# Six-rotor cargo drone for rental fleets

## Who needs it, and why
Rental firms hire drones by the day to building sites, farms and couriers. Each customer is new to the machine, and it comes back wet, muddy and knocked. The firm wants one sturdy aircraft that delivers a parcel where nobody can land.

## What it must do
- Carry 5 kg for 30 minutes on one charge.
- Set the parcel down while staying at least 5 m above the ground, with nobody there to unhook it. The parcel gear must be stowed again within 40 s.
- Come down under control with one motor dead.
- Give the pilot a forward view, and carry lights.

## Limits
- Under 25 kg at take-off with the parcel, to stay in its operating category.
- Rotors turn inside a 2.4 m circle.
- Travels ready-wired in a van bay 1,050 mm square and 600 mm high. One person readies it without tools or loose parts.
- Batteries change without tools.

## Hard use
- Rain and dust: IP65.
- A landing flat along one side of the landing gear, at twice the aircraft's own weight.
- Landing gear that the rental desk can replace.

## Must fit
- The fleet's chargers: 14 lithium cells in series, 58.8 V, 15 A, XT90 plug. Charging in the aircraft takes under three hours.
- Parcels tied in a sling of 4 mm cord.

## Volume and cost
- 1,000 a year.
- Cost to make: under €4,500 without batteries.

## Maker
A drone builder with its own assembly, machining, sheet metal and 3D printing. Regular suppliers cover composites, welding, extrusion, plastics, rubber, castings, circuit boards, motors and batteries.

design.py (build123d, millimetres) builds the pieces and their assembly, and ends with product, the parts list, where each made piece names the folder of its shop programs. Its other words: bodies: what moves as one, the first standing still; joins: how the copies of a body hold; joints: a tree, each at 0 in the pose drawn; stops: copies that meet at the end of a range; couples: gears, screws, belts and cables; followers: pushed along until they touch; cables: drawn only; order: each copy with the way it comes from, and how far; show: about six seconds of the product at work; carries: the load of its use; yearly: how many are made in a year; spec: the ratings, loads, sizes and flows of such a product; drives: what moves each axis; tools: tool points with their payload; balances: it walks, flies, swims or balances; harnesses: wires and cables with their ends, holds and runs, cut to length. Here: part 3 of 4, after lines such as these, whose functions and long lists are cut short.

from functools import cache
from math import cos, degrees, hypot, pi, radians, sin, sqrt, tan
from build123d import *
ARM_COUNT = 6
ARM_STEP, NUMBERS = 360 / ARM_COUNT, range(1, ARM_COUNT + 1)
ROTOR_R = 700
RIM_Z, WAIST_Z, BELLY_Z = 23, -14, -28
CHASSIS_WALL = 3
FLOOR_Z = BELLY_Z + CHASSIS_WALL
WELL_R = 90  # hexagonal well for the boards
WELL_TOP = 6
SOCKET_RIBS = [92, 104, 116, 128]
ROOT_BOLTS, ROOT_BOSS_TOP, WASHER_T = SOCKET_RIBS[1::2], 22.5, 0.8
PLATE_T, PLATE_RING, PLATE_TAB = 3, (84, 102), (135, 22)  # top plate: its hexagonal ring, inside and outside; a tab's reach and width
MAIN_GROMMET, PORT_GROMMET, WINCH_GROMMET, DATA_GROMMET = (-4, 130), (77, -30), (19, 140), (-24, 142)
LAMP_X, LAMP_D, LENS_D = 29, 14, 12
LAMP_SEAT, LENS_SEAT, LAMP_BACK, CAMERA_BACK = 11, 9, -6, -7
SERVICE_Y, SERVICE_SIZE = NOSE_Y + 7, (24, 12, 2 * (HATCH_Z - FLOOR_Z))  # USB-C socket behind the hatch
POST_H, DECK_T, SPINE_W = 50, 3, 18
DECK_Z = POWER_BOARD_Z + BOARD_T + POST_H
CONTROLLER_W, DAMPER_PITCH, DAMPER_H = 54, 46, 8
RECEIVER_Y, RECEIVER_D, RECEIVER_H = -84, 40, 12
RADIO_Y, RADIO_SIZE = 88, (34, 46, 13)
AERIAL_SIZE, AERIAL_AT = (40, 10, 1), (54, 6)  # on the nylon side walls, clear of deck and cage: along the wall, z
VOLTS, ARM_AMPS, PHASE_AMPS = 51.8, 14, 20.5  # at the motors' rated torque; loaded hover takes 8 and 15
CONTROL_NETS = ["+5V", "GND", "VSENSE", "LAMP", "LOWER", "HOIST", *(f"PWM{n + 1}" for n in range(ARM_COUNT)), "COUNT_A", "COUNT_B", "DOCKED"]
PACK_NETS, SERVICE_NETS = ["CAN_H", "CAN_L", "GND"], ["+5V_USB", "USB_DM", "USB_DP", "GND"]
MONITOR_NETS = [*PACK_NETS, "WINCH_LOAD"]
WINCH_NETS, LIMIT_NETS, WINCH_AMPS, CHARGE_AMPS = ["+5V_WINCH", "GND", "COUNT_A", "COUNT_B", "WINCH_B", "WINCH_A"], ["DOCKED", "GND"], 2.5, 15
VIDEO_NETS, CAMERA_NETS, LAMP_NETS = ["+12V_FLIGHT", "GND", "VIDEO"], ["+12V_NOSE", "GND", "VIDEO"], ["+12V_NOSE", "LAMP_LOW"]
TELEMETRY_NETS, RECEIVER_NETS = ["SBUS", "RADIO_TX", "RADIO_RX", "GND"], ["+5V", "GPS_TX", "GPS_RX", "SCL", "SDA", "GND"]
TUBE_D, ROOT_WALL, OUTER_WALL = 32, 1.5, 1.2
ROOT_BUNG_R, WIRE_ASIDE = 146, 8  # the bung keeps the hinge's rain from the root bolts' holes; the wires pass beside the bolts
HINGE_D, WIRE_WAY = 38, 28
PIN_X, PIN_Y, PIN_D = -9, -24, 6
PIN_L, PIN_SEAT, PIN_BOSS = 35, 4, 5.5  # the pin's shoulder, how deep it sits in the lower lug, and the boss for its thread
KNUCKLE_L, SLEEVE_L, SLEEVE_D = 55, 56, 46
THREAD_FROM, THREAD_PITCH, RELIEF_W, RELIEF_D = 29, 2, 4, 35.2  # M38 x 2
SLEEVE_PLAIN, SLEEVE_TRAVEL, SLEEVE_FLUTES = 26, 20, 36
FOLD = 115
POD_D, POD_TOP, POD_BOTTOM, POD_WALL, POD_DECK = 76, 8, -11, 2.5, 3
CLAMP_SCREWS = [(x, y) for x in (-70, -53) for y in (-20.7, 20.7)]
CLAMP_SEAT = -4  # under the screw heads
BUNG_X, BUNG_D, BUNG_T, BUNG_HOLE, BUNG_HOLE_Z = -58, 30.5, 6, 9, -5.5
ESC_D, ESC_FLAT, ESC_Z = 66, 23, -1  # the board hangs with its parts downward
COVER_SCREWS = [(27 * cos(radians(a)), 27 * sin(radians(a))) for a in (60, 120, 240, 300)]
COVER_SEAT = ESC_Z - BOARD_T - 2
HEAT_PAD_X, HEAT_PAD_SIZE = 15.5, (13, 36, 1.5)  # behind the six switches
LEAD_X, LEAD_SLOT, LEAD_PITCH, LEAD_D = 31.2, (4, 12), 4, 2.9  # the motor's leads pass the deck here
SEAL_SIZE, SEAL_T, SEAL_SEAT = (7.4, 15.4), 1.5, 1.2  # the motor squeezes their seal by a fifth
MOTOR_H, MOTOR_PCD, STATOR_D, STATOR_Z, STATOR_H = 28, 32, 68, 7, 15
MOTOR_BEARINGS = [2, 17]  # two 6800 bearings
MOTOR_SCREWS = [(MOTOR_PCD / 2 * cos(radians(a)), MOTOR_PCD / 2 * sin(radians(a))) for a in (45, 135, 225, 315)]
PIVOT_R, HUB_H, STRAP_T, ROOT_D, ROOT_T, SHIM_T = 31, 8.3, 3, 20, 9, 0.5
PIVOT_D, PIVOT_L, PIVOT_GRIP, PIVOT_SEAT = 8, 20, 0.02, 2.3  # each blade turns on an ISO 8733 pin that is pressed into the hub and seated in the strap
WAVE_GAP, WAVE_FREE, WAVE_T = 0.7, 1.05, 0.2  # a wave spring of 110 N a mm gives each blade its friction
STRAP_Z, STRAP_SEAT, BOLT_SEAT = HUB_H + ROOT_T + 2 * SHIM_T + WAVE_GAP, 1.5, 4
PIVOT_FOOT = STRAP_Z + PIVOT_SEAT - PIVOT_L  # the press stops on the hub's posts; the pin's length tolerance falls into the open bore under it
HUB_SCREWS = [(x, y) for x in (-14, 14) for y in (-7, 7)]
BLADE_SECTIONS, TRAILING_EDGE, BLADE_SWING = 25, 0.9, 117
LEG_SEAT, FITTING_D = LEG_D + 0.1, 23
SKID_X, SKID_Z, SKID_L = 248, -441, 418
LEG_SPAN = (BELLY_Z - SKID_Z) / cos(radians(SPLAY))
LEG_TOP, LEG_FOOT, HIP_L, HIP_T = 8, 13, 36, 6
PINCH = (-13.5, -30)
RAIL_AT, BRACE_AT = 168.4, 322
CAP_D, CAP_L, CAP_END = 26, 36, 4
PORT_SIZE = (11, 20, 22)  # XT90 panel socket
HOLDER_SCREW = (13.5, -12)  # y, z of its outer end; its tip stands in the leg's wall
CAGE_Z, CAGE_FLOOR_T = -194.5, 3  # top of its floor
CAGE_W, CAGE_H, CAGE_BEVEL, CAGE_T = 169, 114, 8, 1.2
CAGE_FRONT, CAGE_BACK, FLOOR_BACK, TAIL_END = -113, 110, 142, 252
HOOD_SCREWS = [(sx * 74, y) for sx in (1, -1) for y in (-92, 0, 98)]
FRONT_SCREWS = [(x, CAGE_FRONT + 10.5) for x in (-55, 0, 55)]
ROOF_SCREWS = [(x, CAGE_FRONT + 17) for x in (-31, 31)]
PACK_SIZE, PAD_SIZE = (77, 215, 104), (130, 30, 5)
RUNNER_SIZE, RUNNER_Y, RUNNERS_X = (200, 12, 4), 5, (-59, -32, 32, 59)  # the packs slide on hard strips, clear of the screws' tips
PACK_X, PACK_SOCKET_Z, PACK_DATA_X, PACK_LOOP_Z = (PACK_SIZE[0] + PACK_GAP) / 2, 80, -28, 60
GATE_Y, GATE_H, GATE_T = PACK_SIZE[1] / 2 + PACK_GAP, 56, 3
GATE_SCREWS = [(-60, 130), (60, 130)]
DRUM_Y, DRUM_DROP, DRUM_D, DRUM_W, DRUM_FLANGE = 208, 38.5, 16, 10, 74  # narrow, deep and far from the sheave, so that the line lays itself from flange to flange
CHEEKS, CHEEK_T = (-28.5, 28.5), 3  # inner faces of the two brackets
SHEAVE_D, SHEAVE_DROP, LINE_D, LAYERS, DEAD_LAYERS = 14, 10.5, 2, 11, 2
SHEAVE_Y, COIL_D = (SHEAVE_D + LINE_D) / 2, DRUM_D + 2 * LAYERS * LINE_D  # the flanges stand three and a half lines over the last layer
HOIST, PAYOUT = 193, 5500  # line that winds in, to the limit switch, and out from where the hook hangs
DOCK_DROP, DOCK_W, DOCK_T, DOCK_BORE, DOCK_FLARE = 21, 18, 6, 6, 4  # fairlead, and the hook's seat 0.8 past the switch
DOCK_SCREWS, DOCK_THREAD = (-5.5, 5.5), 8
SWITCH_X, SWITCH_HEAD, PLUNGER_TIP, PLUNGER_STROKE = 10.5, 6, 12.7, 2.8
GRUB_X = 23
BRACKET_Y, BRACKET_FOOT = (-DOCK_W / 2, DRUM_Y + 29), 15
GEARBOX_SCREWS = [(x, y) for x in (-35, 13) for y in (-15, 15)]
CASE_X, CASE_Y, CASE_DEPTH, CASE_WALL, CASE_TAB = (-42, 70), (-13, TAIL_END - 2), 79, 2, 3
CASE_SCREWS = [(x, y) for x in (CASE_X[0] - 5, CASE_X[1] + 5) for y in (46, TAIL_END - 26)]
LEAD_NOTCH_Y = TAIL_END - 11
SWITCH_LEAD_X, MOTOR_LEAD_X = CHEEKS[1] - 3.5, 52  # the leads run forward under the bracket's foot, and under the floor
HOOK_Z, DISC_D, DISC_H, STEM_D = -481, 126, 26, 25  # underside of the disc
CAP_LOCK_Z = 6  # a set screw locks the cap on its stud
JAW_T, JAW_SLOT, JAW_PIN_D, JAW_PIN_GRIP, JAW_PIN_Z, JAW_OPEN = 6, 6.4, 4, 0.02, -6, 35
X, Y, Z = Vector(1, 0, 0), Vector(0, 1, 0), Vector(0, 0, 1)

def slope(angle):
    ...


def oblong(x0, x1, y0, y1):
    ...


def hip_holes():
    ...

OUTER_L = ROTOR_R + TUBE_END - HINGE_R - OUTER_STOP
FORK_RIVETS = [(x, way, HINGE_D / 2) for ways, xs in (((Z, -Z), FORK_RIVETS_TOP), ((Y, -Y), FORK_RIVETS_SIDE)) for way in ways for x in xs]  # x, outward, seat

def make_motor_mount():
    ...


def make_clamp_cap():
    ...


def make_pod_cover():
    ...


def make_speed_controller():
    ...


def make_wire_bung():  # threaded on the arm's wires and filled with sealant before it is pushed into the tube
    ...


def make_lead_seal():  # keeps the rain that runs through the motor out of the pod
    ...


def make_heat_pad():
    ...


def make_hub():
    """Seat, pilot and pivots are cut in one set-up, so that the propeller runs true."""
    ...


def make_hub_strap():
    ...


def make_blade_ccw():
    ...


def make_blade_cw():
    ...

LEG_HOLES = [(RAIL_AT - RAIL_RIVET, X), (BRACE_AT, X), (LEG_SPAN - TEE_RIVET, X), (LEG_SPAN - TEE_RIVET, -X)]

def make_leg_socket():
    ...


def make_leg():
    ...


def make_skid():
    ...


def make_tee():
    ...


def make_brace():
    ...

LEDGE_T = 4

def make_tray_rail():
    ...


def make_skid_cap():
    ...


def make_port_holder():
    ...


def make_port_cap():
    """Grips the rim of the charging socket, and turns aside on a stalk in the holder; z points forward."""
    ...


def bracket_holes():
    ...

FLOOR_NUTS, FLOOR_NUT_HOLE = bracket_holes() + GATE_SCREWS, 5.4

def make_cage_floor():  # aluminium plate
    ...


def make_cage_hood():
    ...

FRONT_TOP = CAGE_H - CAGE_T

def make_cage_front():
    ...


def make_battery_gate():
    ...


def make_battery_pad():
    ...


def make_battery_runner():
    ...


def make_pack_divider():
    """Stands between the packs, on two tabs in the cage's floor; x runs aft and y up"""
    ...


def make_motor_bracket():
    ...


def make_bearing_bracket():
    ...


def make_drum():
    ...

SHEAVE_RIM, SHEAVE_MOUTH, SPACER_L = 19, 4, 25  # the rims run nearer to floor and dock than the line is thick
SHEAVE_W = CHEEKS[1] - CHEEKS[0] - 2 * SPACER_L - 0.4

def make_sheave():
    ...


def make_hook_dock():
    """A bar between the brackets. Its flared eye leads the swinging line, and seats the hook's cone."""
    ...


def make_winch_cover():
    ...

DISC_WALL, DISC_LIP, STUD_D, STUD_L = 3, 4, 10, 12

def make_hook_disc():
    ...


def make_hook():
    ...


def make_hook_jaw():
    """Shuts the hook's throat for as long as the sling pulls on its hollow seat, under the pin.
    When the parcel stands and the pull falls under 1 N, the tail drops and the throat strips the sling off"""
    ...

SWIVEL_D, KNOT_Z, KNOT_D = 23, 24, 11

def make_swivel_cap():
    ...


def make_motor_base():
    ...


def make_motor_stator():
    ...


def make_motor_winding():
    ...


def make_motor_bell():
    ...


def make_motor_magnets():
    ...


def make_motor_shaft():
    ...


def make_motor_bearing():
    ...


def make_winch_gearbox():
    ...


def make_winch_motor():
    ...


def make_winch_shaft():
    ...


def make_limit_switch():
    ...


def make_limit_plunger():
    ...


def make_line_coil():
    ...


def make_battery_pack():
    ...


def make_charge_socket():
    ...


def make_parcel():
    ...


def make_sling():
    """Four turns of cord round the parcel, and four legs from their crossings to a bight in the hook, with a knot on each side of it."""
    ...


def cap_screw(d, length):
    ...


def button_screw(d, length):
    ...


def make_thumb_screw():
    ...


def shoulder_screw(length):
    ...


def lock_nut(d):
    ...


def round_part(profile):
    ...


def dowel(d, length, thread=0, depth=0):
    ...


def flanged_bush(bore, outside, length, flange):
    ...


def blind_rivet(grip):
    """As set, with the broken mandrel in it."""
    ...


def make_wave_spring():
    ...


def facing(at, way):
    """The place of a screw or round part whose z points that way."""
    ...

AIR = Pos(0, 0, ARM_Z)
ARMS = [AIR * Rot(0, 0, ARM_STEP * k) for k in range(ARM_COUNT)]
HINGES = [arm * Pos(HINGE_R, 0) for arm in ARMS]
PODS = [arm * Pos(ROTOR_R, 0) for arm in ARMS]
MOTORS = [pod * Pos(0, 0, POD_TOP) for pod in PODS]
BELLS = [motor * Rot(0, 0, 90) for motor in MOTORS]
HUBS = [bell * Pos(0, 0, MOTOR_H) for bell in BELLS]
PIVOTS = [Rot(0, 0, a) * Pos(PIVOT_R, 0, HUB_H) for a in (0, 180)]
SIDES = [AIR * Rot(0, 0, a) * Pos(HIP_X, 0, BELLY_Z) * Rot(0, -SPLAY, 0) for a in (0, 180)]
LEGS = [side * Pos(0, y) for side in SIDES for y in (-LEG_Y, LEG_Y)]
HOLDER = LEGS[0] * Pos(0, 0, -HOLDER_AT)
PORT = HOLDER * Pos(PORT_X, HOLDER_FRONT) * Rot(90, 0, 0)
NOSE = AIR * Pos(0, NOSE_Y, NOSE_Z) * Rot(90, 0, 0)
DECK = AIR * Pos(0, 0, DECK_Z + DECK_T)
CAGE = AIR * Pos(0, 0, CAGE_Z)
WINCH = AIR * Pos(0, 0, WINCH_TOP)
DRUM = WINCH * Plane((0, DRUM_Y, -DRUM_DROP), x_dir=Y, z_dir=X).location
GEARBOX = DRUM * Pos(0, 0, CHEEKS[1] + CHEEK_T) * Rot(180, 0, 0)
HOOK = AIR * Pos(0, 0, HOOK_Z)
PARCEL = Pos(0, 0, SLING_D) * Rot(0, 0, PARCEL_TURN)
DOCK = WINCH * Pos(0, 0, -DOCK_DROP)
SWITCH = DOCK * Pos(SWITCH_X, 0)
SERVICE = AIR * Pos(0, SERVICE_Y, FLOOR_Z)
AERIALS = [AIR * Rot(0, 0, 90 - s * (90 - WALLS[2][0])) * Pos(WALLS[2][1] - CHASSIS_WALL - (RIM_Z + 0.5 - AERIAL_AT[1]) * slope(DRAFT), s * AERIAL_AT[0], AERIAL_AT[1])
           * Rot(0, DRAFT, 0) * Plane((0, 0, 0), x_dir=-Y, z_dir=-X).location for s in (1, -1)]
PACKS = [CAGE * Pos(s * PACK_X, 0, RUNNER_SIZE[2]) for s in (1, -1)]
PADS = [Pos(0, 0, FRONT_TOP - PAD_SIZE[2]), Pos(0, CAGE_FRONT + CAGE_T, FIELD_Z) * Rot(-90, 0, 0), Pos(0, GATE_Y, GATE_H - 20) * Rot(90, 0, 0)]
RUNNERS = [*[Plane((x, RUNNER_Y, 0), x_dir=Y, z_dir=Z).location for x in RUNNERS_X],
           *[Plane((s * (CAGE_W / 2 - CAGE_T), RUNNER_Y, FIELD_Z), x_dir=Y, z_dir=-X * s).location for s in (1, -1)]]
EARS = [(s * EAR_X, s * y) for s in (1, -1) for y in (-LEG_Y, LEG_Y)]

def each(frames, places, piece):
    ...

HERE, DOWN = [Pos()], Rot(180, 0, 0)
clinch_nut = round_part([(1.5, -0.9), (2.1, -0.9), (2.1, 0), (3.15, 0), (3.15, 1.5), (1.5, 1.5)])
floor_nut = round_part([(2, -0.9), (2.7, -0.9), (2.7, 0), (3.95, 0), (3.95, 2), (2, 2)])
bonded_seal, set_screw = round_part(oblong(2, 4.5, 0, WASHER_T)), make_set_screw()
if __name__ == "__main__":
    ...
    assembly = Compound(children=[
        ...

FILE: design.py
        *each(ARMS, [Plane.YZ.offset(ROOT_BUNG_R).location * Rot(0, 0, 90), Plane.YZ.offset(ROTOR_R + BUNG_X).location], make_wire_bung()),  # Wire bung
        *each(PODS, HERE, make_motor_mount()),  # Motor mount
        *each(PODS, [Pos(LEAD_X, 0, POD_TOP - SEAL_SEAT)], make_lead_seal()),  # Lead seal
        *each(PODS, HERE, make_clamp_cap()),  # Clamp cap
        *each(PODS, [Pos(*p, CLAMP_SEAT) * DOWN for p in CLAMP_SCREWS], cap_screw(3, 10)),  # Clamp screw
        *each(PODS, [Pos(HEAT_PAD_X, 0, ESC_Z)], make_heat_pad()),  # Heat pad
        *each(PODS, [Pos(0, 0, ESC_Z) * DOWN], make_speed_controller()),  # Speed controller
        *each(PODS, HERE, make_pod_cover()),  # Pod cover
        *each(PODS, [Pos(*p, COVER_SEAT) * DOWN for p in COVER_SCREWS], cap_screw(3, 10)),  # Cover screw
        *each(MOTORS, [Pos(*p, -POD_DECK) * DOWN for p in MOTOR_SCREWS], button_screw(4, 8)),  # Motor screw
        *each(MOTORS, HERE, make_motor_base()),  # Motor base
        *each(MOTORS, HERE, make_motor_stator()),  # Motor stator
        *each(MOTORS, HERE, make_motor_winding()),  # Motor winding
        *each(MOTORS, [Pos(0, 0, z) for z in MOTOR_BEARINGS], make_motor_bearing()),  # Motor bearing
        *each(BELLS, HERE, make_motor_bell()),  # Motor bell
        *each(BELLS, HERE, make_motor_magnets()),  # Motor magnets
        *each(BELLS, HERE, make_motor_shaft()),  # Motor shaft
        *each(HUBS, HERE, make_hub()),  # Hub
        *each(HUBS, [Pos(0, 0, STRAP_Z)], make_hub_strap()),  # Hub strap
        *each(HUBS, [Pos(*p, STRAP_Z + STRAP_SEAT) for p in HUB_SCREWS], button_screw(3, 25)),  # Hub screw
        *each(HUBS, [p * Pos(0, 0, PIVOT_FOOT - HUB_H) for p in PIVOTS], dowel(PIVOT_D, PIVOT_L, 5, 8)),  # Blade pin
        *each(HUBS, [p * Pos(0, 0, STRAP_Z + BOLT_SEAT - HUB_H) for p in PIVOTS], button_screw(5, 8)),  # Blade bolt
        *each(HUBS, [p * Pos(0, 0, ROOT_T + 2 * SHIM_T) for p in PIVOTS], make_wave_spring()),  # Wave spring
        *each(HUBS, [p * Pos(0, 0, z) for p in PIVOTS for z in (0, SHIM_T + ROOT_T)], round_part(oblong(4.1, 8, 0, SHIM_T))),  # Blade washer
        *each(HUBS[0::2], [p * Pos(0, 0, SHIM_T + ROOT_T / 2) for p in PIVOTS], make_blade_ccw()),  # Blade CCW
        *each(HUBS[1::2], [p * Pos(0, 0, SHIM_T + ROOT_T / 2) for p in PIVOTS], make_blade_cw()),  # Blade CW
        *each(LEGS, HERE, make_leg_socket()),  # Leg socket
        *each([AIR], [Pos(*p, FLOOR_Z) for p in hip_holes()], bonded_seal),  # Leg socket seal
        *each([AIR], [Pos(*p, FLOOR_Z + WASHER_T) for p in hip_holes()], cap_screw(4, 10)),  # Leg socket screw
        *each(LEGS, [facing((PINCH[0], -7, PINCH[1]), -Y)], cap_screw(3, 14)),  # Pinch screw
        *each(LEGS, [Pos(0, 0, -LEG_TOP)], make_leg()),  # Leg
        *each(LEGS, [Pos(0, 0, -LEG_SPAN)], make_tee()),  # Tee
        *each(SIDES, [Pos(0, 0, -LEG_SPAN)], make_skid()),  # Skid
        *each(SIDES, [facing((0, s * (SKID_L / 2 + CAP_END), -LEG_SPAN), -Y * s) for s in (-1, 1)], make_skid_cap()),  # Skid cap
        *each(SIDES, [Pos(0, 0, -BRACE_AT)], make_brace()),  # Brace
        *each(SIDES, [Pos(0, 0, -RAIL_AT)], make_tray_rail()),  # Tray rail
        *each(LEGS, [facing(way * FITTING_D / 2 - Z * at, way) for at, way in LEG_HOLES], blind_rivet(4.15)),  # Leg rivet
        *each(LEGS, [facing((FITTING_D / 2 + 0.3, 0, -LEG_SPAN), X)], blind_rivet(4.45)),  # Skid rivet
        HOLDER * make_port_holder(),  # Port holder-1
        PORT * make_charge_socket(),  # Charge socket-1
        PORT * make_port_cap(),  # Port cap-1
        HOLDER * facing((0, *HOLDER_SCREW), Y) * set_screw,  # Holder screw-1
        CAGE * make_cage_floor(),  # Cage floor-1
        *each([CAGE], [Pos(*p) for p in bracket_holes()] + [Pos(*p, -CAGE_FLOOR_T) * DOWN for p in GATE_SCREWS], floor_nut),  # Floor nut
        CAGE * make_cage_hood(),  # Cage hood-1
        CAGE * Pos(0, CAGE_FRONT) * make_cage_front(),  # Cage front-1
        *each([CAGE], [Pos(*p, CAGE_T) for p in HOOD_SCREWS + FRONT_SCREWS] + [Pos(*p, FRONT_TOP - CAGE_T) * DOWN for p in ROOF_SCREWS], clinch_nut),  # Clinch nut
        *each([CAGE], [Pos(*p, -CAGE_FLOOR_T) * DOWN for p in HOOD_SCREWS + FRONT_SCREWS], button_screw(3, 6)),  # Cage screw
        *each([CAGE], [Pos(*p, CAGE_H) for p in ROOF_SCREWS], button_screw(3, 4)),  # Roof screw
        *each([WINCH], [Pos(*p) * DOWN for p in EARS], button_screw(4, 14)),  # Ear screw
        *each([CAGE], [Pos(*p, LEDGE_T) for p in EARS], lock_nut(4)),  # Ear nut
        *each([CAGE], PADS, make_battery_pad()),  # Battery pad
        *each([CAGE], RUNNERS, make_battery_runner()),  # Battery runner
        CAGE * Plane.YZ.offset(-RUNNER_SIZE[2] / 2).location * make_pack_divider(),  # Pack divider-1
        *each(PACKS, HERE, make_battery_pack()),  # Battery pack
        CAGE * Pos(0, GATE_Y) * make_battery_gate(),  # Battery gate-1
        *each([CAGE], [Pos(*p, GATE_T) for p in GATE_SCREWS], make_thumb_screw()),  # Thumb screw
        WINCH * Pos(CHEEKS[0], 0) * make_bearing_bracket(),  # Bearing bracket-1
        WINCH * Pos(CHEEKS[1], 0) * make_motor_bracket(),  # Motor bracket-1
        *each([WINCH], [Pos(*p, -CHEEK_T) * DOWN for p in bracket_holes()], button_screw(4, 8)),  # Bracket screw
        GEARBOX * make_winch_gearbox(),  # Winch gearbox-1
        GEARBOX * make_winch_motor(),  # Winch motor-1
        GEARBOX * make_winch_shaft(),  # Winch shaft-1
        *each([GEARBOX], [Pos(*p, CHEEK_T) for p in GEARBOX_SCREWS], button_screw(4, 8)),  # Gearbox screw
        DRUM * make_drum(),  # Drum-1
        DRUM * facing((9, 0, GRUB_X), X) * set_screw,  # Set screw-1
        DRUM * make_line_coil(),  # Line coil-1
        DRUM * Pos(0, 0, CHEEKS[0]) * flanged_bush(8, 10, 5.5, 15),  # Drum bush-1
        WINCH * facing((0, SHEAVE_Y, -SHEAVE_DROP), X) * make_sheave(),  # Sheave-1
        WINCH * facing((CHEEKS[0], SHEAVE_Y, -SHEAVE_DROP), X) * shoulder_screw(60),  # Sheave axle-1
        *each([WINCH], [facing((s * (SHEAVE_W / 2 + 0.1), SHEAVE_Y, -SHEAVE_DROP), X * s) for s in (1, -1)], round_part(oblong(3.1, 5, 0, SPACER_L))),  # Sheave spacer
        DOCK * make_hook_dock(),  # Hook dock-1
        *each([DOCK], [facing((s * (CHEEKS[1] + CHEEK_T), y, -DOCK_T / 2), X * s) for s in (1, -1) for y in DOCK_SCREWS], button_screw(3, 8)),  # Dock screw
        SWITCH * make_limit_switch(),  # Limit switch-1
        SWITCH * make_limit_plunger(),  # Limit plunger-1
        WINCH * facing((CHEEKS[0] - CHEEK_T, SHEAVE_Y, -SHEAVE_DROP), -X) * lock_nut(5),  # Axle nut-1
        WINCH * make_winch_cover(),  # Winch cover-1
        *each([WINCH], [Pos(*p, -CASE_TAB) * DOWN for p in CASE_SCREWS], button_screw(3, 6)),  # Winch cover screw
        HOOK * make_hook(),  # Hook-1
        HOOK * Plane.YZ.offset(-JAW_T / 2).location * make_hook_jaw(),  # Hook jaw-1
        HOOK * facing((-12, 0, JAW_PIN_Z), X) * dowel(JAW_PIN_D, 24),  # Jaw pin-1
        HOOK * make_hook_disc(),  # Hook disc-1
        HOOK * Pos(0, 0, DISC_H) * make_swivel_cap(),  # Swivel cap-1
        HOOK * facing((0, STUD_D / 2 + 6, DISC_H + CAP_LOCK_Z), Y) * set_screw,  # Set screw-2
        PARCEL * make_parcel(),  # Parcel-1
        PARCEL * make_sling(),  # Sling-1
    ])


# ---- The product
def spot(frame, x=0, y=0, z=0):
    return [round(c, 3) for c in (frame * Pos(x, y, z)).position]


def aim(frame, way):
    return [round(c, 6) for c in (frame * Pos(way)).position - frame.position]


def some(name, count, lot=1):
    """The names of the copies in one lot, such as the screws of one arm."""
    return [f"{name}-{(lot - 1) * count + i}" for i in range(1, count + 1)]


def made(name, material, finish, **more):
    return {name: {"folder": name.lower().replace(" ", "_"), "material": material, "finish": finish, **more}}


def unit(bought, material, finish, grams, **more):
    return {"bought": bought, "material": material, "finish": finish, "grams": grams, **more}


def thread(male, d, pitch, start, end):
    return {"male": male, "d": d, "pitch": pitch, "from": start, "to": end}


def put(copies, way=None, travel=30, frame=AIR):
    return {"put": [copies] if isinstance(copies, str) else copies, **({"from": aim(frame, way), "travel": travel} if way else {})}


NYLON, SHELL, CAST, BAR, SHEET, RUBBER = "PA6-GF30", "PC-ABS", "aluminium A380", "aluminium 6061-T6", "aluminium 5052-H32", "rubber EPDM"
BLACK, PAINTED, ANODISED = "#2b2b2d plastic", "#303032 paint", "black anodised"
MOTOR = "brushless outrunner motor 6815, 130 KV, 60 V, 1.5 N m, with windings in resin and sealed bearings"
WORM = "self-locking worm gear motor 24 V 2.5 A 90 rpm, 2 N m, 58 x 40, shaft 8 mm, with Hall encoder"
LIMIT = "sealed plunger limit switch M5 x 0.5, normally closed, 24 V 20 mA, stroke 2.8, with leads"
shoulder = lambda length, grams, finish: unit(f"shoulder screw 6 x {length}, M5, ISO 7379, A2", "stainless steel 304", finish, grams, threads=[thread(True, 5, 0.8, [0, 0, -2.4], [0, 0, -9.5])])

pieces = {
    **made("Chassis", NYLON, BLACK), **made("Canopy", SHELL, "#c22d35 plastic"), **made("Gasket", "foam", "black rubber"),
    **made("Nose housing", SHELL, "#48484a plastic"), **made("Nose hatch", RUBBER, "black rubber"), **made("Deck", BAR, ANODISED),
    **made("Power board", "FR4", "green"), **made("Flight controller", "FR4", "green"), **made("Speed controller", "FR4", "green"),
    **made("Root tube", "aluminium 7075-T6", ANODISED), **made("Arm collar", RUBBER, "black rubber"), **made("Top plate", BAR, ANODISED), **made("Nose back", "ABS", "#48484a plastic"),
    **made("Hinge fork", CAST, PAINTED),
    **made("Hinge knuckle", "aluminium 7075-T6", ANODISED, threads=[thread(True, HINGE_D, THREAD_PITCH, [THREAD_FROM, 0, 0], [KNUCKLE_L, 0, 0])]),
    **made("Lock sleeve", NYLON, BLACK, threads=[thread(False, HINGE_D, THREAD_PITCH, [0, 0, SLEEVE_PLAIN], [0, 0, SLEEVE_L])]),
    **made("Arm clip", "PA6", BLACK), **made("Motor mount", CAST, PAINTED), **made("Clamp cap", CAST, PAINTED), **made("Pod cover", SHELL, BLACK),
    **made("Wire bung", RUBBER, "black rubber"), **made("Lead seal", RUBBER, "black rubber"),
    **made("Heat pad", "silicone", "grey rubber"),  # filled to conduct heat
    **made("Hub", CAST, PAINTED), **made("Hub strap", CAST, PAINTED),
    **made("Blade CCW", NYLON, "#3c3c3e plastic"), **made("Blade CW", NYLON, "#3c3c3e plastic"),
    **made("Leg socket", CAST, PAINTED), **made("Leg", BAR, ANODISED), **made("Skid", BAR, ANODISED), **made("Tee", NYLON, BLACK),
    **made("Brace", NYLON, BLACK), **made("Tray rail", NYLON, BLACK), **made("Skid cap", RUBBER, "black rubber"), **made("Port holder", NYLON, BLACK), **made("Port cap", RUBBER, "black rubber"),
    **made("Cage floor", BAR, ANODISED), **made("Cage hood", SHEET, ANODISED), **made("Cage front", SHEET, ANODISED), **made("Battery gate", SHEET, ANODISED),
    **made("Battery pad", "foam", "black rubber"), **made("Motor bracket", SHEET, ANODISED), **made("Bearing bracket", SHEET, ANODISED),
    **made("Drum", BAR, "aluminium"), **made("Sheave", "acetal (POM)", "white plastic"), **made("Winch cover", SHELL, BLACK),
    **made("Hook", BAR, "grey anodised", threads=[thread(True, STUD_D, 1.5, [0, 0, DISC_H], [0, 0, DISC_H + STUD_L])]),
    **made("Swivel cap", BAR, "grey anodised", threads=[thread(False, STUD_D, 1.5, [0, 0, 0], [0, 0, STUD_L + 3])]),
    **made("Hook disc", SHELL, "#b4b7be plastic"), **made("Hook jaw", "stainless steel 304", "stainless steel"), **made("Hook dock", BAR, ANODISED),
    **made("Battery runner", "PET", BLACK), **made("Pack divider", "PET", BLACK),
    "Outer tube": unit(f"roll-wrapped carbon tube {TUBE_D} x {OUTER_WALL}, matt 3K twill, {OUTER_L} long", "carbon fibre", "#505052 paint", 59),
    "Motor base": unit(MOTOR, "aluminium 7075", ANODISED, 38, threads=[thread(False, 4, 0.7, [*p, 0], [*p, 6]) for p in MOTOR_SCREWS]),
    "Motor stator": unit(MOTOR, "electrical steel", "steel", 125), "Motor winding": unit(MOTOR, "copper", "copper", 75),
    "Motor bearing": unit(MOTOR, "bearing steel", "steel", 5), "Motor magnets": unit(MOTOR, "NdFeB", "nickel", 32), "Motor shaft": unit(MOTOR, "steel", "steel", 19),
    "Motor bell": unit(MOTOR, "aluminium and steel", PAINTED, 96, threads=[thread(False, 3, 0.5, [*p, MOTOR_H], [*p, 22.5]) for p in HUB_SCREWS]),
    "Winch gearbox": unit(WORM, "zinc alloy", "zinc alloy", 230, threads=[thread(False, 4, 0.7, [*p, 0], [*p, -6]) for p in GEARBOX_SCREWS]),
    "Winch motor": unit(WORM, "nickel steel", "nickel", 235), "Winch shaft": unit(WORM, "steel", "steel", 19),
    "Limit switch": unit(LIMIT, "stainless steel 303", "stainless steel", 3, threads=[thread(True, 5, 0.5, [0, 0, 0], [0, 0, -8])]), "Limit plunger": unit(LIMIT, "stainless steel 303", "stainless steel", 0.2),
    "Battery pack": unit("lithium battery pack 7S 25.9 V 30 Ah 10C in a hard case, with protection, balancer, soft start, fuse, thermistor, SB50 socket, and gauge on isolated CAN",
                         "lithium pouch cells", "#141416 plastic", 3200),
    "Service socket": unit("potted USB-C socket with CC resistors and leads, 5 V", "PA6", "black plastic", 6),
    "Aerial": unit("self-adhesive dipole aerial 2.4 GHz, 40 x 10, with coax lead", "FR4", "black plastic", 0.8),
    "Charge socket": unit("XT90 panel socket 60 V 45 A", "PA6", "#e0c020 plastic", 12),
    "Camera": unit("camera module 14 x 14, 12 V 1 W", "ABS", "black plastic", 5),
    "Lamp": unit("LED lamp module 14 mm, 12 V 1 W, with leads", "PC", "#8c8c90 plastic", 4),
    "Satellite receiver": unit("GNSS receiver with compass, 5 V 0.3 W", "ABS", "black plastic", 24),
    "Radio": unit("control and video radio link with two U.FL aerial sockets, 12 V 3 W", "aluminium", "aluminium", 45),
    "Damper": unit("rubber buffer mount 7 x 8 M3, stud and tapped hole", "rubber", "black rubber", 1, threads=[thread(True, 3, 0.5, [0, 0, 0], [0, 0, -4]), thread(False, 3, 0.5, [0, 0, DAMPER_H], [0, 0, 2.5])]),
    "Post": unit("brass standoff M3 x 50 with stud", "brass", "brass", 11, threads=[thread(True, 3, 0.5, [0, 0, -0.75], [0, 0, -6]), thread(False, 3, 0.5, [0, 0, POST_H], [0, 0, POST_H - 6])]),
    "Main grommet": unit("barbed push-in grommet 20 x 15", "rubber", "black rubber", 1.8),
    "Grommet": unit("barbed push-in grommet 12 x 8", "rubber", "black rubber", 0.8),
    "Hinge pin": shoulder(PIN_L, 11, "stainless steel"), "Sheave axle": shoulder(60, 17, "stainless steel"),
    "Sheave spacer": unit("nylon spacer sleeve 6.2 x 10 x 25", "PA6", "white plastic", 1.4),
    "Blade pin": unit(f"dowel pin with inside thread ISO 8733 {PIVOT_D} x {PIVOT_L}, M5, A1", "stainless steel 303", "stainless steel", 6.6, threads=[thread(False, 5, 0.8, [0, 0, PIVOT_L], [0, 0, PIVOT_L - 8])]),
    "Hinge bush": unit("flanged plain bush 6 x 8 x 8, flange 12, plastic", "filled pa6 with solid lubricant", "dark grey plastic", 0.35),
    "Drum bush": unit("flanged plain bush 8 x 10 x 5.5, flange 15, plastic", "filled pa6 with solid lubricant", "dark grey plastic", 0.4),
    "Blade washer": unit("thrust washer 8.2 x 16 x 0.5, A2", "stainless steel 304", "blackened steel", 0.6),
    "Wave spring": unit(f"wave spring washer 8 x 14 x {WAVE_T}, for 8 mm shaft, 38 N, free height {WAVE_FREE}", "stainless spring steel 301", "stainless steel", 0.17, flexible=True),
    **{name: unit("blind rivet 3.2 x 8, dome, aluminium, grip 3.5 to 5", "aluminium AlMg3.5", ANODISED, 0.4, set=True) for name in ("Fork rivet", "Leg rivet", "Skid rivet")},
    "Spring pin": unit("slotted spring pin ISO 8752 3 x 6, A2", "stainless spring steel 301", "stainless steel", 0.2, flexible=True),
    **{name: unit("bonded seal M4, 9 x 0.8, steel with a nitrile lip", "steel", "blackened steel", 0.3) for name in ("Root seal", "Leg socket seal")},
    "Canopy screw": unit("sealing cap screw M3 x 8, O-ring under the head", "stainless steel 304", "blackened steel", 0.8, threads=[thread(True, 3, 0.5, [0, 0, 0], [0, 0, -8])]),
    "Vent": unit("self-adhesive breather membrane 12.7", "fabric", "white plastic", 0.05),
    "Line coil": unit("braided polyethylene cord 2 mm, 3 kN, 6.7 m", "cord", "grey plastic", 14),
    "Thumb screw": unit("knurled thumb screw M4 x 8, with collar and locking patch, head 16 x 9.5", "stainless steel 303", "stainless steel", 8.4, threads=[thread(True, 4, 0.7, [0, 0, 0], [0, 0, -8])]),
    "Parcel": unit("carton 505 x 390 x 255 with its goods", "card", "#ad956d paint", 4940, prop=True), "Sling": unit("braided polyester cord 4 mm", "cord", "#8a8a88 plastic", 60, prop=True),
    "Insert": {"bought": "INSERT M3x6"}, "Clinch nut": {"bought": "CLINCH M3"}, "Floor nut": {"bought": "CLINCH M4"}, "Sleeve ring": {"bought": "ORING 35.5x1.5"},
    "Jaw pin": {"bought": "ISO2338 4x24", "finish": "stainless steel"},
    # Screws without a lock nut go in with medium thread locker, but for those of canopy, nose, gate, port holder and covers.
    # The screws of the PC-ABS pod and winch covers go in dry, with a nylon patch all round that locks and seals them.
    **{name: {"bought": standard, "finish": "blackened steel"} for standard, names in {
        "ISO4762 M3x10": ["Clamp screw", "Cover screw"], "ISO4762 M3x14": ["Pinch screw"], "ISO4762 M4x10": ["Leg socket screw"],
        "ISO4762 M4x60": ["Root bolt"],  # fitted, in shear; 1 N m, once the bond round the tube has set
        "ISO7380 M3x4": ["Roof screw"], "ISO7380 M3x6": ["Controller screw", "Cage screw", "Winch cover screw"], "ISO7380 M3x8": ["Deck screw", "Dock screw"],
        "ISO7380 M3x10": ["Clip screw"], "ISO7380 M3x25": ["Hub screw"], "ISO7380 M5x8": ["Blade bolt"],
        "ISO7380 M4x8": ["Motor screw", "Bracket screw", "Gearbox screw"], "ISO7380 M4x14": ["Ear screw"], "ISO4026 M4x6": ["Set screw", "Holder screw"],
        "TAPPING 2.9x13": ["Nose screw"], "ISO10511 M4": ["Root nut", "Ear nut"], "ISO7040 M5": ["Axle nut"]}.items() for name in names},
}

# The first two layers stay on the drum; the last is half full as drawn, and takes all of the hoist.
*INNER_LAYERS, DRUM_R = [(DRUM_D + LINE_D) / 2 + k * LINE_D for k in range(DEAD_LAYERS, LAYERS)]
LAYER_ANGLE = 2 * pi * DRUM_W / LINE_D
PAYOUT_ANGLE = LAYER_ANGLE * len(INNER_LAYERS) + (PAYOUT - LAYER_ANGLE * sum(INNER_LAYERS)) / DRUM_R
bodies = {"frame": ["Chassis-1"], "drum": ["Drum-1", "Winch shaft-1", "Set screw-1", "Line coil-1"], "sheave": ["Sheave-1"], "plunger": ["Limit plunger-1"],
          "hook": ["Swivel cap-1", "Hook-1", "Jaw pin-1", "Hook disc-1", "Set screw-2", "Sling-1", "Parcel-1"], "jaw": ["Hook jaw-1"]}
joints = [{"name": "winch", "type": "hinge", "on": "frame", "moves": "drum", "at": spot(DRUM), "axis": [1, 0, 0], "range": [degrees(-HOIST / DRUM_R), degrees(PAYOUT_ANGLE)],
           "holds_by": ["Winch gearbox-1", "Winch shaft-1"]},
          {"name": "sheave", "type": "hinge", "on": "frame", "moves": "sheave", "at": spot(WINCH, 0, SHEAVE_Y, -SHEAVE_DROP), "axis": [1, 0, 0]},
          {"name": "line", "type": "cord", "on": "frame", "moves": "hook", "at": spot(WINCH, 0, 0, -SHEAVE_DROP), "axis": [0, 0, -1], "range": [-HOIST, PAYOUT]},
          {"name": "limit", "type": "slide", "on": "frame", "moves": "plunger", "at": spot(SWITCH), "axis": [0, 0, 1], "range": [0, PLUNGER_STROKE]},
          {"name": "jaw", "type": "hinge", "on": "hook", "moves": "jaw", "at": spot(HOOK, 0, 0, JAW_PIN_Z), "axis": [-1, 0, 0], "range": [0, JAW_OPEN], "holds_by": "load"}]
# The winch has no brake: its worm locks itself, the bridge shorts the resting motor, and the controller winds back what the encoder sees creep.
drives = [{"joint": "winch", "by": ["Winch gearbox-1", "Winch shaft-1"], "rated": 2, "peak": 2.3, "speed": 540}]
stops = [{"joint": "jaw", "at": angle, "between": ["Hook jaw-1", "Hook-1"]} for angle in (0, JAW_OPEN)]
runners, pads = some("Battery runner", 6), some("Battery pad", 3)
joins = [*[[c, "Chassis-1", "press"] for c in some("Insert", 12)],  # knurled and melted in
         ["Sling-1", "Hook-1", "linked"],  # through the eye that throat and jaw close, until the parcel is set down
         ["Jaw pin-1", "Hook-1", "press"], ["Nose back-1", "Nose housing-1", "glue"], *[[c, "Chassis-1", "glue"] for c in ("Service socket-1", "Aerial-1", "Aerial-2")],
         ["Gasket-1", "Chassis-1", "glue"], ["Vent-1", "Chassis-1", "glue"], ["Line coil-1", "Drum-1", "linked"], *[[c, "Cage floor-1", "press"] for c in some("Floor nut", len(FLOOR_NUTS))],
         *[[c, "Chassis-1", "snap"] for c in ("Main grommet-1", *some("Grommet", 3), "Nose hatch-1")],
         *[[c, "Nose housing-1", "glue"] for c in ("Camera-1", "Lamp-1", "Lamp-2")], *[[c, "Deck-1", "glue"] for c in ("Satellite receiver-1", "Radio-1")],
         *[[f"Skid cap-{n}", f"Skid-{(n + 1) // 2}", "press"] for n in range(1, 5)], *[[f"Leg-{n}", f"Leg socket-{n}", "clamp"] for n in range(1, 5)],
         *[[f"Skid rivet-{n}", f"Skid-{(n + 1) // 2}", "stake"] for n in range(1, 5)], *[[c, f"Leg-{n}", "stake"] for n in range(1, 5) for c in some("Leg rivet", 4, n)],
         ["Port holder-1", "Leg-1", "clamp"], ["Port cap-1", "Port holder-1", "snap"], ["Port cap-1", "Charge socket-1", "press"], ["Charge socket-1", "Port holder-1", "glue"], ["Drum bush-1", "Bearing bracket-1", "press"], ["Sling-1", "Parcel-1", "tie"],
         *[[c, "Cage hood-1" if i < len(HOOD_SCREWS) else "Cage front-1", "press"] for i, c in enumerate(some("Clinch nut", 11))],
         *[[c, on, "glue"] for c, on in zip(pads, ["Cage hood-1", "Cage front-1", "Battery gate-1"])],
         *[[c, "Cage floor-1", "glue"] for c in (*runners[:4], "Pack divider-1")], *[[c, "Cage hood-1", "glue"] for c in runners[4:]]]

order = [put("Chassis-1"), put(some("Insert", 12), Z), put(["Vent-1", "Service socket-1"], Z, 60), put(["Main grommet-1", *some("Grommet", 3)], -Z), put("Nose hatch-1", -Y),
         put(some("Aerial", 2), Z),
         {"group": "nose", "steps": [put("Nose housing-1"), put(["Camera-1", "Lamp-1", "Lamp-2"], Y), put("Nose back-1", Y)]}, put("@nose", -Y), put(some("Nose screw", 2), Y, 20)]

for n, side in enumerate(SIDES, 1):
    rivets = lambda *which: [some("Leg rivet", 4, leg)[i] for leg in (2 * n - 1, 2 * n) for i in which]
    (tee_1, tee_2), (cap_1, cap_2) = some("Tee", 2, n), some("Skid cap", 2, n)
    order += [{"group": f"gear {n}", "steps": [
        put(f"Skid-{n}"), put(tee_1, -Y, 180, side), put(tee_2, Y, 180, side), put(cap_1, -Y, 40, side), put(cap_2, Y, 40, side), put(some("Leg", 2, n), Z, 40, side),
        put(f"Brace-{n}", Z, 340, side), put(f"Tray rail-{n}", Z, 190, side), put(rivets(0, 1, 2) + some("Skid rivet", 2, n), X, 20, side), put(rivets(3), -X, 20, side),
        put(some("Ear nut", 2, n), X * (2 * n - 3), 20), *([put("Port holder-1", Z, 90, side), put("Holder screw-1", Y, 20, side), put("Charge socket-1", -Y), put("Port cap-1", -Y)] if n == 1 else []),
        put(some("Leg socket", 2, n), Z, 40, side), put(some("Pinch screw", 2, n), -Y, 20, side)]},
        put(f"@gear {n}", -Z), put(some("Leg socket seal", 6, n), Z, 70), put(some("Leg socket screw", 6, n), Z, 70)]

# The battery and charge leads are soldered to the power board on the bench; the SB50 housings go on once they are through the grommet.
order += [{"group": "wired board", "steps": [put("Power board-1")]}, put("@wired board", Z, 60), put(some("Post", 4), Z, 60)]

blade_of = lambda n: some("Blade CCW" if n % 2 else "Blade CW", 2, (n + 1) // 2)
UNSCREWED = 360 * SLEEVE_TRAVEL / THREAD_PITCH
unlocked = lambda n: {f"sleeve {n}": UNSCREWED, f"blade {n}a": 90, f"blade {n}b": -90}
for n, (arm, hinge, hub) in enumerate(zip(ARMS, HINGES, HUBS), 1):
    one, neighbour = lambda *names: [f"{name}-{n}" for name in names], (n - 2) % ARM_COUNT + 1
    stator, rotor = one("Motor base", "Motor stator", "Motor winding") + some("Motor bearing", 2, n), one("Motor bell", "Motor magnets", "Motor shaft")
    washers, bushes, fork_rivets = some("Blade washer", 4, n), some("Hinge bush", 2, n), some("Fork rivet", 8, n)
    root_bung, pod_bung = some("Wire bung", 2, n)
    bodies[f"arm {n}"] = (one("Hinge knuckle", "Outer tube", "Spring pin", "Sleeve ring", "Motor mount", "Lead seal", "Clamp cap", "Heat pad", "Speed controller", "Pod cover") + [pod_bung] + bushes + stator
                          + some("Clamp screw", 4, n) + some("Cover screw", 4, n) + some("Motor screw", 4, n))
    bodies[f"sleeve {n}"] = one("Lock sleeve")
    bodies[f"rotor {n}"] = rotor + one("Hub", "Hub strap") + some("Hub screw", 4, n) + some("Blade pin", 2, n) + some("Blade bolt", 2, n) + some("Wave spring", 2, n) + washers
    joints += [{"name": f"fold {n}", "type": "hinge", "on": "frame", "moves": f"arm {n}", "at": spot(hinge, PIN_X, PIN_Y), "axis": [0, 0, -1], "range": [0, FOLD],
                "after": {**unlocked(n), **unlocked(neighbour), f"fold {neighbour}": 80}, "holds_by": one("Lock sleeve", "Hinge fork")},  # the arms go in together
               {"name": f"sleeve {n}", "type": "screw", "on": f"arm {n}", "moves": f"sleeve {n}", "at": spot(hinge), "axis": aim(arm, X), "pitch": THREAD_PITCH,
                "range": [0, UNSCREWED], "holds_by": one("Sleeve ring", "Lock sleeve")},  # further on it leaves its thread, and stays on the tube
               {"name": f"rotor {n}", "type": "hinge", "on": f"arm {n}", "moves": f"rotor {n}", "at": spot(hub), "axis": [0, 0, 1 if n % 2 else -1]}]
    for letter, copy, pivot, washer in zip("ab", blade_of(n), PIVOTS, washers[1::2]):
        bodies[f"blade {n}{letter}"] = [copy]
        joints.append({"name": f"blade {n}{letter}", "type": "hinge", "on": f"rotor {n}", "moves": f"blade {n}{letter}", "at": spot(hub * pivot), "axis": [0, 0, 1], "range": [-BLADE_SWING, BLADE_SWING], "holds_by": [washer, copy]})
    drives.append({"joint": f"rotor {n}", "by": one("Motor base", "Motor bell"), "rated": 1.5, "peak": 3.3, "speed": 5200 * 6})
    # At the end of the fold the clip's lips spring apart and shut behind the tube
    stops += [{"joint": f"fold {n}", "at": 0, "between": one("Hinge knuckle", "Hinge fork")}, {"joint": f"fold {n}", "at": FOLD, "between": [f"Outer tube-{n}", f"Arm clip-{neighbour}"]},
              {"joint": f"sleeve {n}", "at": 0, "between": one("Lock sleeve", "Hinge fork")}]
    joins += [[*one("Outer tube", "Hinge knuckle"), "glue"], [*one("Root tube", "Hinge fork"), "glue"], [*one("Spring pin", "Hinge knuckle"), "press"],
              [f"Root tube-{n}", "Chassis-1", "glue"],  # toughened epoxy in every rib, cured in a jig that holds the rotor axes upright
              *[[pivot, f"Hub-{n}", "press"] for pivot in some("Blade pin", 2, n)],
              [*one("Arm collar", "Root tube"), "press"], [*one("Heat pad", "Speed controller"), "glue"], [root_bung, f"Root tube-{n}", "press"], [pod_bung, f"Outer tube-{n}", "press"],
              *[[bush, f"Hinge knuckle-{n}", "press"] for bush in bushes], *[[rivet, f"Root tube-{n}", "stake"] for rivet in fork_rivets]]
    order += [{"group": f"arm {n}", "steps": [
        put(one("Hinge fork")), put(one("Root tube"), -X, 50, arm), *[put(fork_rivets[i:i + 2], FORK_RIVETS[i][1], 20, arm) for i in range(0, 8, 2)],
        put(one("Arm collar"), -X, 70, arm),
        {"group": f"outer arm {n}", "steps": [
            put(one("Hinge knuckle")), put(bushes[0], Z), put(bushes[1], -Z), put(one("Outer tube"), X, 60, arm), put(one("Spring pin"), -Y, 30, arm),
            put(one("Sleeve ring"), X, 320, arm), put(one("Lock sleeve"), X, 345, arm)]},
        put(f"@outer arm {n}", X, 60, arm), put(one("Hinge pin"), Z, 55), put(one("Arm clip"), Y, 30, arm), put(some("Clip screw", 2, n), Y, 20, arm),
        put(root_bung, -X, 70, arm), put(pod_bung, X, 30, arm),  # the harness is drawn through the open tubes with the first; the second goes on over its bare ends
        {"group": f"pod {n}", "steps": [put(one("Motor mount")), put(one("Lead seal"), Z), put(stator + rotor, Z), put(some("Motor screw", 4, n), -Z),
                                        put(one("Heat pad"), -Z), put(one("Speed controller"), -Z)]},
        put(f"@pod {n}", Z, 50), put(one("Clamp cap"), -Z), put(some("Clamp screw", 4, n), -Z), put(one("Pod cover"), -Z), put(some("Cover screw", 4, n), -Z)]},
        put(f"@arm {n}", X, 70, arm)]  # wired and run on the bench

clinch_nuts = some("Clinch nut", 11)
order += [put("Top plate-1", Z), put(some("Root seal", 12), -Z), put(some("Root bolt", 12), -Z, 65), put(some("Root nut", 12), Z)]
order += [{"group": "cage", "steps": [
    put("Cage floor-1"), put(some("Floor nut", 6), Z), put(some("Floor nut", 2, 4), -Z), put([*runners[:4], "Pack divider-1"], Z),
    {"group": "hood", "steps": [put("Cage hood-1"), put(clinch_nuts[:6], Z, 10), put(pads[0], -Z, 120), put(runners[4], -X), put(runners[5], X)]}, put("@hood", Z, 130),
    {"group": "cage front", "steps": [put("Cage front-1"), put(clinch_nuts[6:9], Z, 10), put(clinch_nuts[9:], -Z, 10), put(pads[1], Y)]}, put("@cage front", -Y),
    put(some("Cage screw", 9), -Z), put(some("Roof screw", 2), Z),
    {"group": "winch", "steps": [
        put("Motor bracket-1"), put(["Winch gearbox-1", "Winch motor-1", "Winch shaft-1"], X), put(some("Gearbox screw", 4), -X), put("Drum-1", -X), put("Set screw-1", Y, 20),
        {"put": ["Line coil-1"], "in_place": "wound"}]},
    put("@winch", -Z), put(some("Bracket screw", 3, 2), -Z, 80),
    {"group": "bearing", "steps": [put("Bearing bracket-1"), put("Drum bush-1", X)]}, {"put": ["@bearing"], "path": [[-24, 0, 0], [0, 0, -80]]}, put(some("Bracket screw", 3), -Z, 80),
    put(some("Sheave spacer", 2), -Z), put("Sheave-1", -Z), put("Sheave axle-1", X, 80), put("Axle nut-1", -X),
    {"group": "dock", "steps": [put("Hook dock-1"), put(["Limit switch-1", "Limit plunger-1"], Z)]}, put("@dock", -Z), put(some("Dock screw", 2), X), put(some("Dock screw", 2, 2), -X)]},
    {"put": ["@cage"], "path": [[0, 0, -150], [0, 400, 0]]}, put(some("Ear screw", 4), -Z, 15),
    put("Winch cover-1", -Z, 80), put(some("Winch cover screw", 4), -Z),
    put("Deck-1", Z), put(some("Deck screw", 4), Z), put(some("Damper", 4), Z), put(["Satellite receiver-1", "Radio-1"], Z), put("Flight controller-1", Z), put(some("Controller screw", 4), Z),
    put("Gasket-1", Z, 60), put("Canopy-1", Z, 80), put(some("Canopy screw", 8), Z, 50),
    *[step for n in NUMBERS for step in ({"group": f"hub {n}", "steps": [put(f"Hub-{n}"), put(some("Blade pin", 2, n), Z)]}, put(f"@hub {n}", Z))],
    put(some("Blade washer", 24)[0::2], Z), put(some("Blade CCW", 6) + some("Blade CW", 6), Z), put(some("Blade washer", 24)[1::2], Z),
    put(some("Wave spring", 12), Z), put(some("Hub strap", 6), Z), put(some("Hub screw", 24), Z), put(some("Blade bolt", 12), Z),
    put(some("Battery pack", 2), Y, 360),
    {"group": "gate", "steps": [put("Battery gate-1"), put(pads[2], -Y)]}, {"put": ["@gate"], "path": [[0, 0, 3], [0, 20, 0]]}, put(some("Thumb screw", 2), Z),
    {"group": "hook", "steps": [put("Hook-1"), put("Hook jaw-1", -Z, 40), put("Jaw pin-1", X), put("Hook disc-1", Z, 50), put("Swivel cap-1", Z), put("Set screw-2", Y)]},
    put("@hook", -Z), put("Parcel-1", -Y, 100), {"put": ["Sling-1"], "in_place": "tied"}]

# Supply rails
#   51.8 V (58.8 V full), 48 A in hover, 84 A at the motors' rating, 200 A for seconds: two 7S packs in series, each with its fuse, by the Battery harness to the power board.
#   Each arm has a 30 A fuse of its own, so that a fault in one leaves five rotors running.
#   The Charge harness joins the socket on the leg, 15 A, through an ideal diode and a 20 A fuse: the socket is dead unless a charger feeds it.
#   Flight rail, 1 A fuse: 12 V, 1 A for the radio; from that, 5 V, 0.5 A for flight controller and receiver. None of it leaves the hull.
#   Auxiliary rail, 1 A fuse: 12 V, 1 A for lamps and camera, and from that 5 V for the encoder, each behind a resettable fuse; the flight controller draws on both 5 V through diodes.
#   Winch rail, 4 A fuse: 24 V, 3 A.
# Consumers
#   Rotor motors 1 to 6: the speed controller in each pod, limited by its shunt to 33 A of supply and 45 A of phase current and derated by its thermistor, by its Phases harness;
#     supply and throttle pulse by its Arm harness, from an XT60 and a JST GH socket of the power board.
#   Winch motor, its encoder and the limit switch: bridge driver on the power board, limited to 2.9 A, by the Winch harness. The switch cuts the hoist and zeroes the count;
#     the motor's current tells the flight controller of set-down or a snag.   Camera and lamps: their own leads; the lamps flash the aircraft's state.
#   Flight controller: Control and Monitor harnesses; USB by the Service harness.   Satellite receiver: Receiver harness.   Radio: Telemetry, Video and Aerial harnesses.
#   Packs' gauges: Pack data harness (current, charge, cell voltages, temperature). The compass is corrected by that current, and a charging aircraft doesn't arm.
#   There is no stop button: the radio disarms the motors, and the battery plugs isolate them.
CORD = {"d": LINE_D, "finish": "grey plastic"}
cables = [{**CORD, "through": [["frame", spot(WINCH, 0, DRUM_Y, DRUM_R - DRUM_DROP), [0, -1, 0]], ["frame", spot(WINCH, 0, SHEAVE_Y, SHEAVE_Y - SHEAVE_DROP), [0, -1, 0]],
                               ["frame", spot(WINCH, 0, 0, -SHEAVE_DROP), [0, 0, -1]], ["hook", spot(HOOK, 0, 0, DISC_H + KNOT_Z + KNOT_D / 2), [0, 0, -1]]]}]


def socket(board, number, **more):
    return {"board": board, "ref": f"J{number}", **more}


def lead(copy, by, frame, at, out, row, **more):
    return {"on": copy, "by": by, "at": spot(frame, *at), "out": aim(frame, out), "row": aim(frame, row), **more}


def breakout(frame, at, along):
    return {"at": spot(frame, *at), "along": aim(frame, along)}


def sealant(copy, frame, at, along=Z):
    return {"by": "glue", "on": copy, **breakout(frame, at, along)}


def bung(copy, frame, at, along):
    """The squeezed rubber grips the bundle; sealant fills the gaps between the wires."""
    return {"by": copy, **breakout(frame, at, along)}


def signal(net):
    """0.9 across, as the contacts of JST GH ask."""
    return "AWG26 PTFE " + ("red" if net[0] == "+" else "black" if net in ("GND", "LAMP_LOW") else "white")


def jumper(name, first, second, nets, way, amps, after="Controller screw-1", **more):
    """A lead that joins like pins of its two ends."""
    return {"name": name, "after": after, "ends": {"a": first, "b": second}, "runs": [["a", *way, "b"]], **more,
            "wires": [[net, f"a.{k}", f"b.{k}", signal(net), 0.01 if "white" in signal(net) else amps] for k, net in enumerate(nets, 1)]}


def on_well(x, side, d):
    """A bundle of that diameter is glued on the well's front (-1) or back (1) wall."""
    return sealant("Chassis-1", AIR, (x, side * ((WELL_R + 2) / cos(radians(30)) - abs(x) * slope(30)), WELL_TOP + d / 2), Y)


def nose_lead(name, copy, number, x, back, nets, length):
    """From the nose, through a hole that is filled with sealant, and over the well's wall to the power board."""
    return jumper(name, socket(POWER, number, keyed="label"), lead(copy, "lead", NOSE, (x, 0, back), -Z, X, pitch=1.3), nets, [60, "wall", length, "hole", back + 5], 0.1, "Post-1",
                  holds={"wall": on_well(x / 2, -1, 2.8), "hole": sealant("Chassis-1", NOSE, (x, 0, -CHASSIS_WALL - 1))})


def pack_plug(n, by, x, **more):
    return lead(f"Battery pack-{n}", by, PACKS[n - 1], (x, PACK_SIZE[1] / 2 + 2, PACK_SOCKET_Z), Y, X, after="Thumb screw-1", keyed="the packs are alike", **more)


POWER, CONTROLLER, GROMMET_Z = "Power board-1", "Flight controller-1", (FLOOR_Z + BELLY_Z) / 2
harnesses = [
    {"name": "Battery", "after": POWER,
     "ends": {"board": socket(POWER, 1), **{f"pack{n}": pack_plug(n, "SB50", 0, amps=120, fitted_in_place=True) for n in (1, 2)}},  # SB50 with AWG6 contacts
     "holds": {"floor": {**sealant("Main grommet-1", AIR, (*MAIN_GROMMET, GROMMET_Z)), "after": "Post-1"}, "fork": breakout(AIR, (0, 160, -62), Y - Z * 0.7)},
     "runs": [["board", 115, spot(AIR, -4, 96, 15), "floor", 51, "fork", 122, "pack1"], ["fork", 122, "pack2"]],
     "wires": [[net, start, end, f"AWG6 silicone {colour}", ARM_COUNT * ARM_AMPS]
               for net, start, end, colour in (("VBAT", "pack1.2", "board.1", "red"), ("MIDDLE", "pack1.1", "pack2.2", "blue"), ("GND", "pack2.1", "board.2", "black"))]},
    {"name": "Pack data", "after": "Post-1",
     "ends": {"board": socket(POWER, 23, fitted_in_place=True), **{f"pack{n}": pack_plug(n, "M8 3", PACK_DATA_X) for n in (1, 2)}},
     "holds": {"wall": on_well(DATA_GROMMET[0], 1, 3.4), "floor": sealant("Grommet-3", AIR, (*DATA_GROMMET, GROMMET_Z)), "fork": breakout(AIR, (PACK_DATA_X, 155, -62), Y / 2 - Z)},
     "runs": [{"via": ["board", 70, spot(AIR, -22, 58, 8), "wall", 70, "floor"], "cover": "twisted"},
              {"via": ["floor", 40, "fork", 85, "pack1"], "cover": "sleeve"}, {"via": ["fork", 85, "pack2"], "cover": "sleeve"}],
     "wires": [[net, f"board.{3 * (n - 1) + k}", f"pack{n}.{k}", signal(net), 0.05] for n in (1, 2) for k, net in enumerate(PACK_NETS, 1)]},
    {"name": "Charge", "after": POWER,  # the socket's solder cups are sleeved, and the holder's back is filled with sealant
     "ends": {"board": socket(POWER, 2), "port": lead("Charge socket-1", "solder", PORT, (0, 0, -PORT_SIZE[1]), -Z, Y, pitch=11, after="Post-1")},
     "holds": {"floor": {**sealant("Grommet-1", AIR, (*PORT_GROMMET, GROMMET_Z)), "after": "Post-1"}},
     "runs": [["board", 60, spot(AIR, 63, -30, 2), "floor"], {"via": ["floor", 100, "port"], "cover": "braid"}],
     "wires": [["CHARGE", "board.1", "port.2", "AWG14 silicone red", CHARGE_AMPS], ["GND", "board.2", "port.1", "AWG14 silicone black", CHARGE_AMPS]]},
    {"name": "Winch", "after": "Ear screw-1",
     "ends": {"board": socket(POWER, 18, fitted_in_place=True), "motor": lead("Winch motor-1", "JST XH 6", GEARBOX, (-114, 0, -16.5), -X, Y),
              "limit": socket(POWER, 22, fitted_in_place=True, keyed="label"), "switch": lead("Limit switch-1", "lead", SWITCH, (4, 0, SWITCH_HEAD / 2), X, Y, pitch=1.2)},
     "holds": {"wall": on_well(WINCH_GROMMET[0], 1, 4.6), "floor": sealant("Grommet-2", AIR, (*WINCH_GROMMET, GROMMET_Z)),
               "notch": sealant("Cage floor-1", WINCH, (CASE_X[1] + 5, LEAD_NOTCH_Y, -2.6), X),
               "edge": sealant("Cage floor-1", WINCH, (CAGE_W / 2 + 2.6, 165, CAGE_FLOOR_T / 2), Y - Z / 4),
               "aft": sealant("Cage floor-1", WINCH, (CHEEKS[1] + 6, LEAD_NOTCH_Y + 2, -1), X),
               **{name: sealant("Motor bracket-1", WINCH, (SWITCH_LEAD_X, y, -CHEEK_T - 1), Y) for name, y in (("drum", DRUM_Y + 8), ("foot", 132), ("fore", 48))},
               **{name: sealant("Cage floor-1", WINCH, (MOTOR_LEAD_X, DRUM_Y + y, -2), Y) for name, y in (("gearbox", 2), ("encoder", -118))},
               **{name: {"tie": "Cage hood-1", **breakout(CAGE, (CAGE_W / 2 + 2.5, CAGE_BACK - 4, z), Z)} for name, z in (("upper", 88), ("lower", 35))}},
     "runs": [["board", 90, spot(AIR, 14, 55, 15), "wall", 65, "floor"], ["limit", 75, spot(AIR, 16, 58, 9), "wall"],
              {"via": ["floor", 145, spot(AIR, 55, 122, -58), spot(AIR, 84, 110, -74), "upper", 54, "lower", 80, "edge", 89, "notch"], "cover": "braid"},
              ["notch", 46, "gearbox", 121, "encoder", 60, "motor"],
              ["notch", 43, "aft", 35, spot(WINCH, SWITCH_LEAD_X, BRACKET_Y[1], -2 * CHEEK_T), "drum", 85, "foot", 85, "fore", 60, spot(WINCH, 24, SHEAVE_Y, 3 - DOCK_DROP), "switch"]],
     "wires": [*([net, f"board.{k}", f"motor.{k}", *(["AWG22 silicone blue", WINCH_AMPS] if net.startswith("WINCH") else [signal(net), 0.02])] for k, net in enumerate(WINCH_NETS, 1)),
               *([net, f"limit.{k}", f"switch.{k}", signal(net), 0.01] for k, net in enumerate(LIMIT_NETS, 1))]},
    nose_lead("Camera", "Camera-1", 16, 0, LENS_SEAT + CAMERA_BACK, CAMERA_NETS, 49),
    *(nose_lead(f"Lamp {n}", f"Lamp-{n}", 18 + n, s * (LAMP_X - 2), LAMP_SEAT + LAMP_BACK, LAMP_NETS, 60) for n, s in ((1, -1), (2, 1))),
    jumper("Control", socket(POWER, 15), socket(CONTROLLER, 1), CONTROL_NETS, [70], 0.3),
    jumper("Monitor", socket(POWER, 21), socket(CONTROLLER, 4, keyed="label"), MONITOR_NETS, [70], 0.05),
    {**jumper("Service", socket(CONTROLLER, 5, keyed="label"), lead("Service socket-1", "lead", SERVICE, (-8, SERVICE_SIZE[1] / 2, SERVICE_SIZE[2]), Z, X, pitch=1.2), SERVICE_NETS, [], 0.3,
              holds={"plate": sealant("Top plate-1", AIR, (-28, -sum(PLATE_RING) / 2, ROOT_BOSS_TOP + PLATE_T + 1.4), Y - X / 2)}),
     "runs": [{"via": ["a", 100, spot(AIR, -42, -45, 42), "plate", 75, "b"], "cover": "twisted"}]},
    jumper("Receiver", socket(CONTROLLER, 2), lead("Satellite receiver-1", "JST GH 6", DECK, (0, RECEIVER_Y + RECEIVER_D / 2, 5.3), Y, X), RECEIVER_NETS, [35], 0.06),
    jumper("Telemetry", socket(CONTROLLER, 3), lead("Radio-1", "JST GH 4", DECK, (7, RADIO_Y - RADIO_SIZE[1] / 2, 5.3), -Y, -X), TELEMETRY_NETS, [37], 0.01),
    jumper("Video", socket(POWER, 17), lead("Radio-1", "JST GH 3", DECK, (-7, RADIO_Y - RADIO_SIZE[1] / 2, 5.3), -Y, X), VIDEO_NETS, [75, spot(AIR, -15, 42, DECK_Z)], 0.25),
    *({"name": f"Aerial {n}", "after": "Controller screw-1",
       "ends": {"radio": lead("Radio-1", "U.FL", DECK, (s * 15, RADIO_Y - 14, RADIO_SIZE[2]), Z, Y, exit=[s, 0, 0], keyed="either will do"),
                "aerial": lead(f"Aerial-{n}", "lead", aerial, (0, 0, AERIAL_SIZE[2]), Y + Z, X)},
       "runs": [["radio", 115, spot(AIR, s * 75, 72, 36), "aerial"]], "cables": [{"kind": "coax", "d": 1.13, "from": "radio", "to": "aerial"}]}
      for n, s, aerial in zip((1, 2), (1, -1), AERIALS))]

for n, (arm, hinge, pod) in enumerate(zip(ARMS, HINGES, PODS), 1):
    root_bung, pod_bung = some("Wire bung", 2, n)
    flat_pad = lambda number, out: socket(f"Speed controller-{n}", number, out=aim(pod, out))
    harnesses += [
        {"name": f"Arm {n}", "after": root_bung,
         "ends": {"supply": socket(POWER, 2 + n, after=f"@arm {n}"), "throttle": socket(POWER, 8 + n, after=f"@arm {n}"),
                  **{name: {**flat_pad(k, -X - Z / 4), "after": f"@pod {n}"} for k, name in enumerate(("plus", "minus", "pulse", "ground"), 1)}},
         "holds": {"well": breakout(arm, (SOCKET_RIBS[0], WIRE_ASIDE), X), "root": bung(root_bung, arm, (ROOT_BUNG_R + BUNG_T / 2, -BUNG_HOLE_Z), X),
                   "bung": {**bung(pod_bung, pod, (BUNG_X + BUNG_T / 2, 0, BUNG_HOLE_Z), X), "after": pod_bung}},
         "runs": [["supply", 77, spot(arm, 60, 1, 26), "well"], ["throttle", 52, "well"], ["well", 58, *(spot(arm, r, WIRE_ASIDE) for r in ROOT_BOLTS), "root"],
                  {"via": ["root", 540, spot(hinge, PIN_X, 4), "bung"], "cover": "braid"},  # 50 of slack for the fold
                  ["bung", 29, "plus"], ["bung", 29, "minus"], ["bung", 30, "pulse"], ["bung", 31, "ground"]],
         "wires": [[f"ARM{n}>VBAT", "supply.2", "plus.1", "AWG12 silicone red", ARM_AMPS], ["GND>MINUS", "supply.1", "minus.1", "AWG12 silicone black", ARM_AMPS],
                   [f"PWM{n}>PWM", "throttle.1", "pulse.1", signal("PWM"), 0.01], ["GND>MINUS", "throttle.2", "ground.1", signal("GND"), 0.01]]},
        {"name": f"Phases {n}", "after": f"Speed controller-{n}",
         "ends": {"motor": lead(f"Motor base-{n}", "lead", pod, (LEAD_X, 0, POD_TOP), -Z, -Y, pitch=LEAD_PITCH), **{phase: flat_pad(k, X if phase == "V" else X - Z / 2) for k, phase in enumerate("UVW", 5)}},
         "runs": [["motor", length, phase] for phase, length in zip("UVW", (29, 18, 29))],
         "wires": [[f"PHASE_{phase}", f"motor.{k}", f"{phase}.1", "AWG16 silicone black", PHASE_AMPS] for k, phase in enumerate("UVW", 1)]}]

spin = lambda turns: {f"rotor {n}": 360 * turns for n in NUMBERS}
wind = lambda line: {"winch": degrees(line / DRUM_R), "sheave": degrees(line / SHEAVE_Y)}
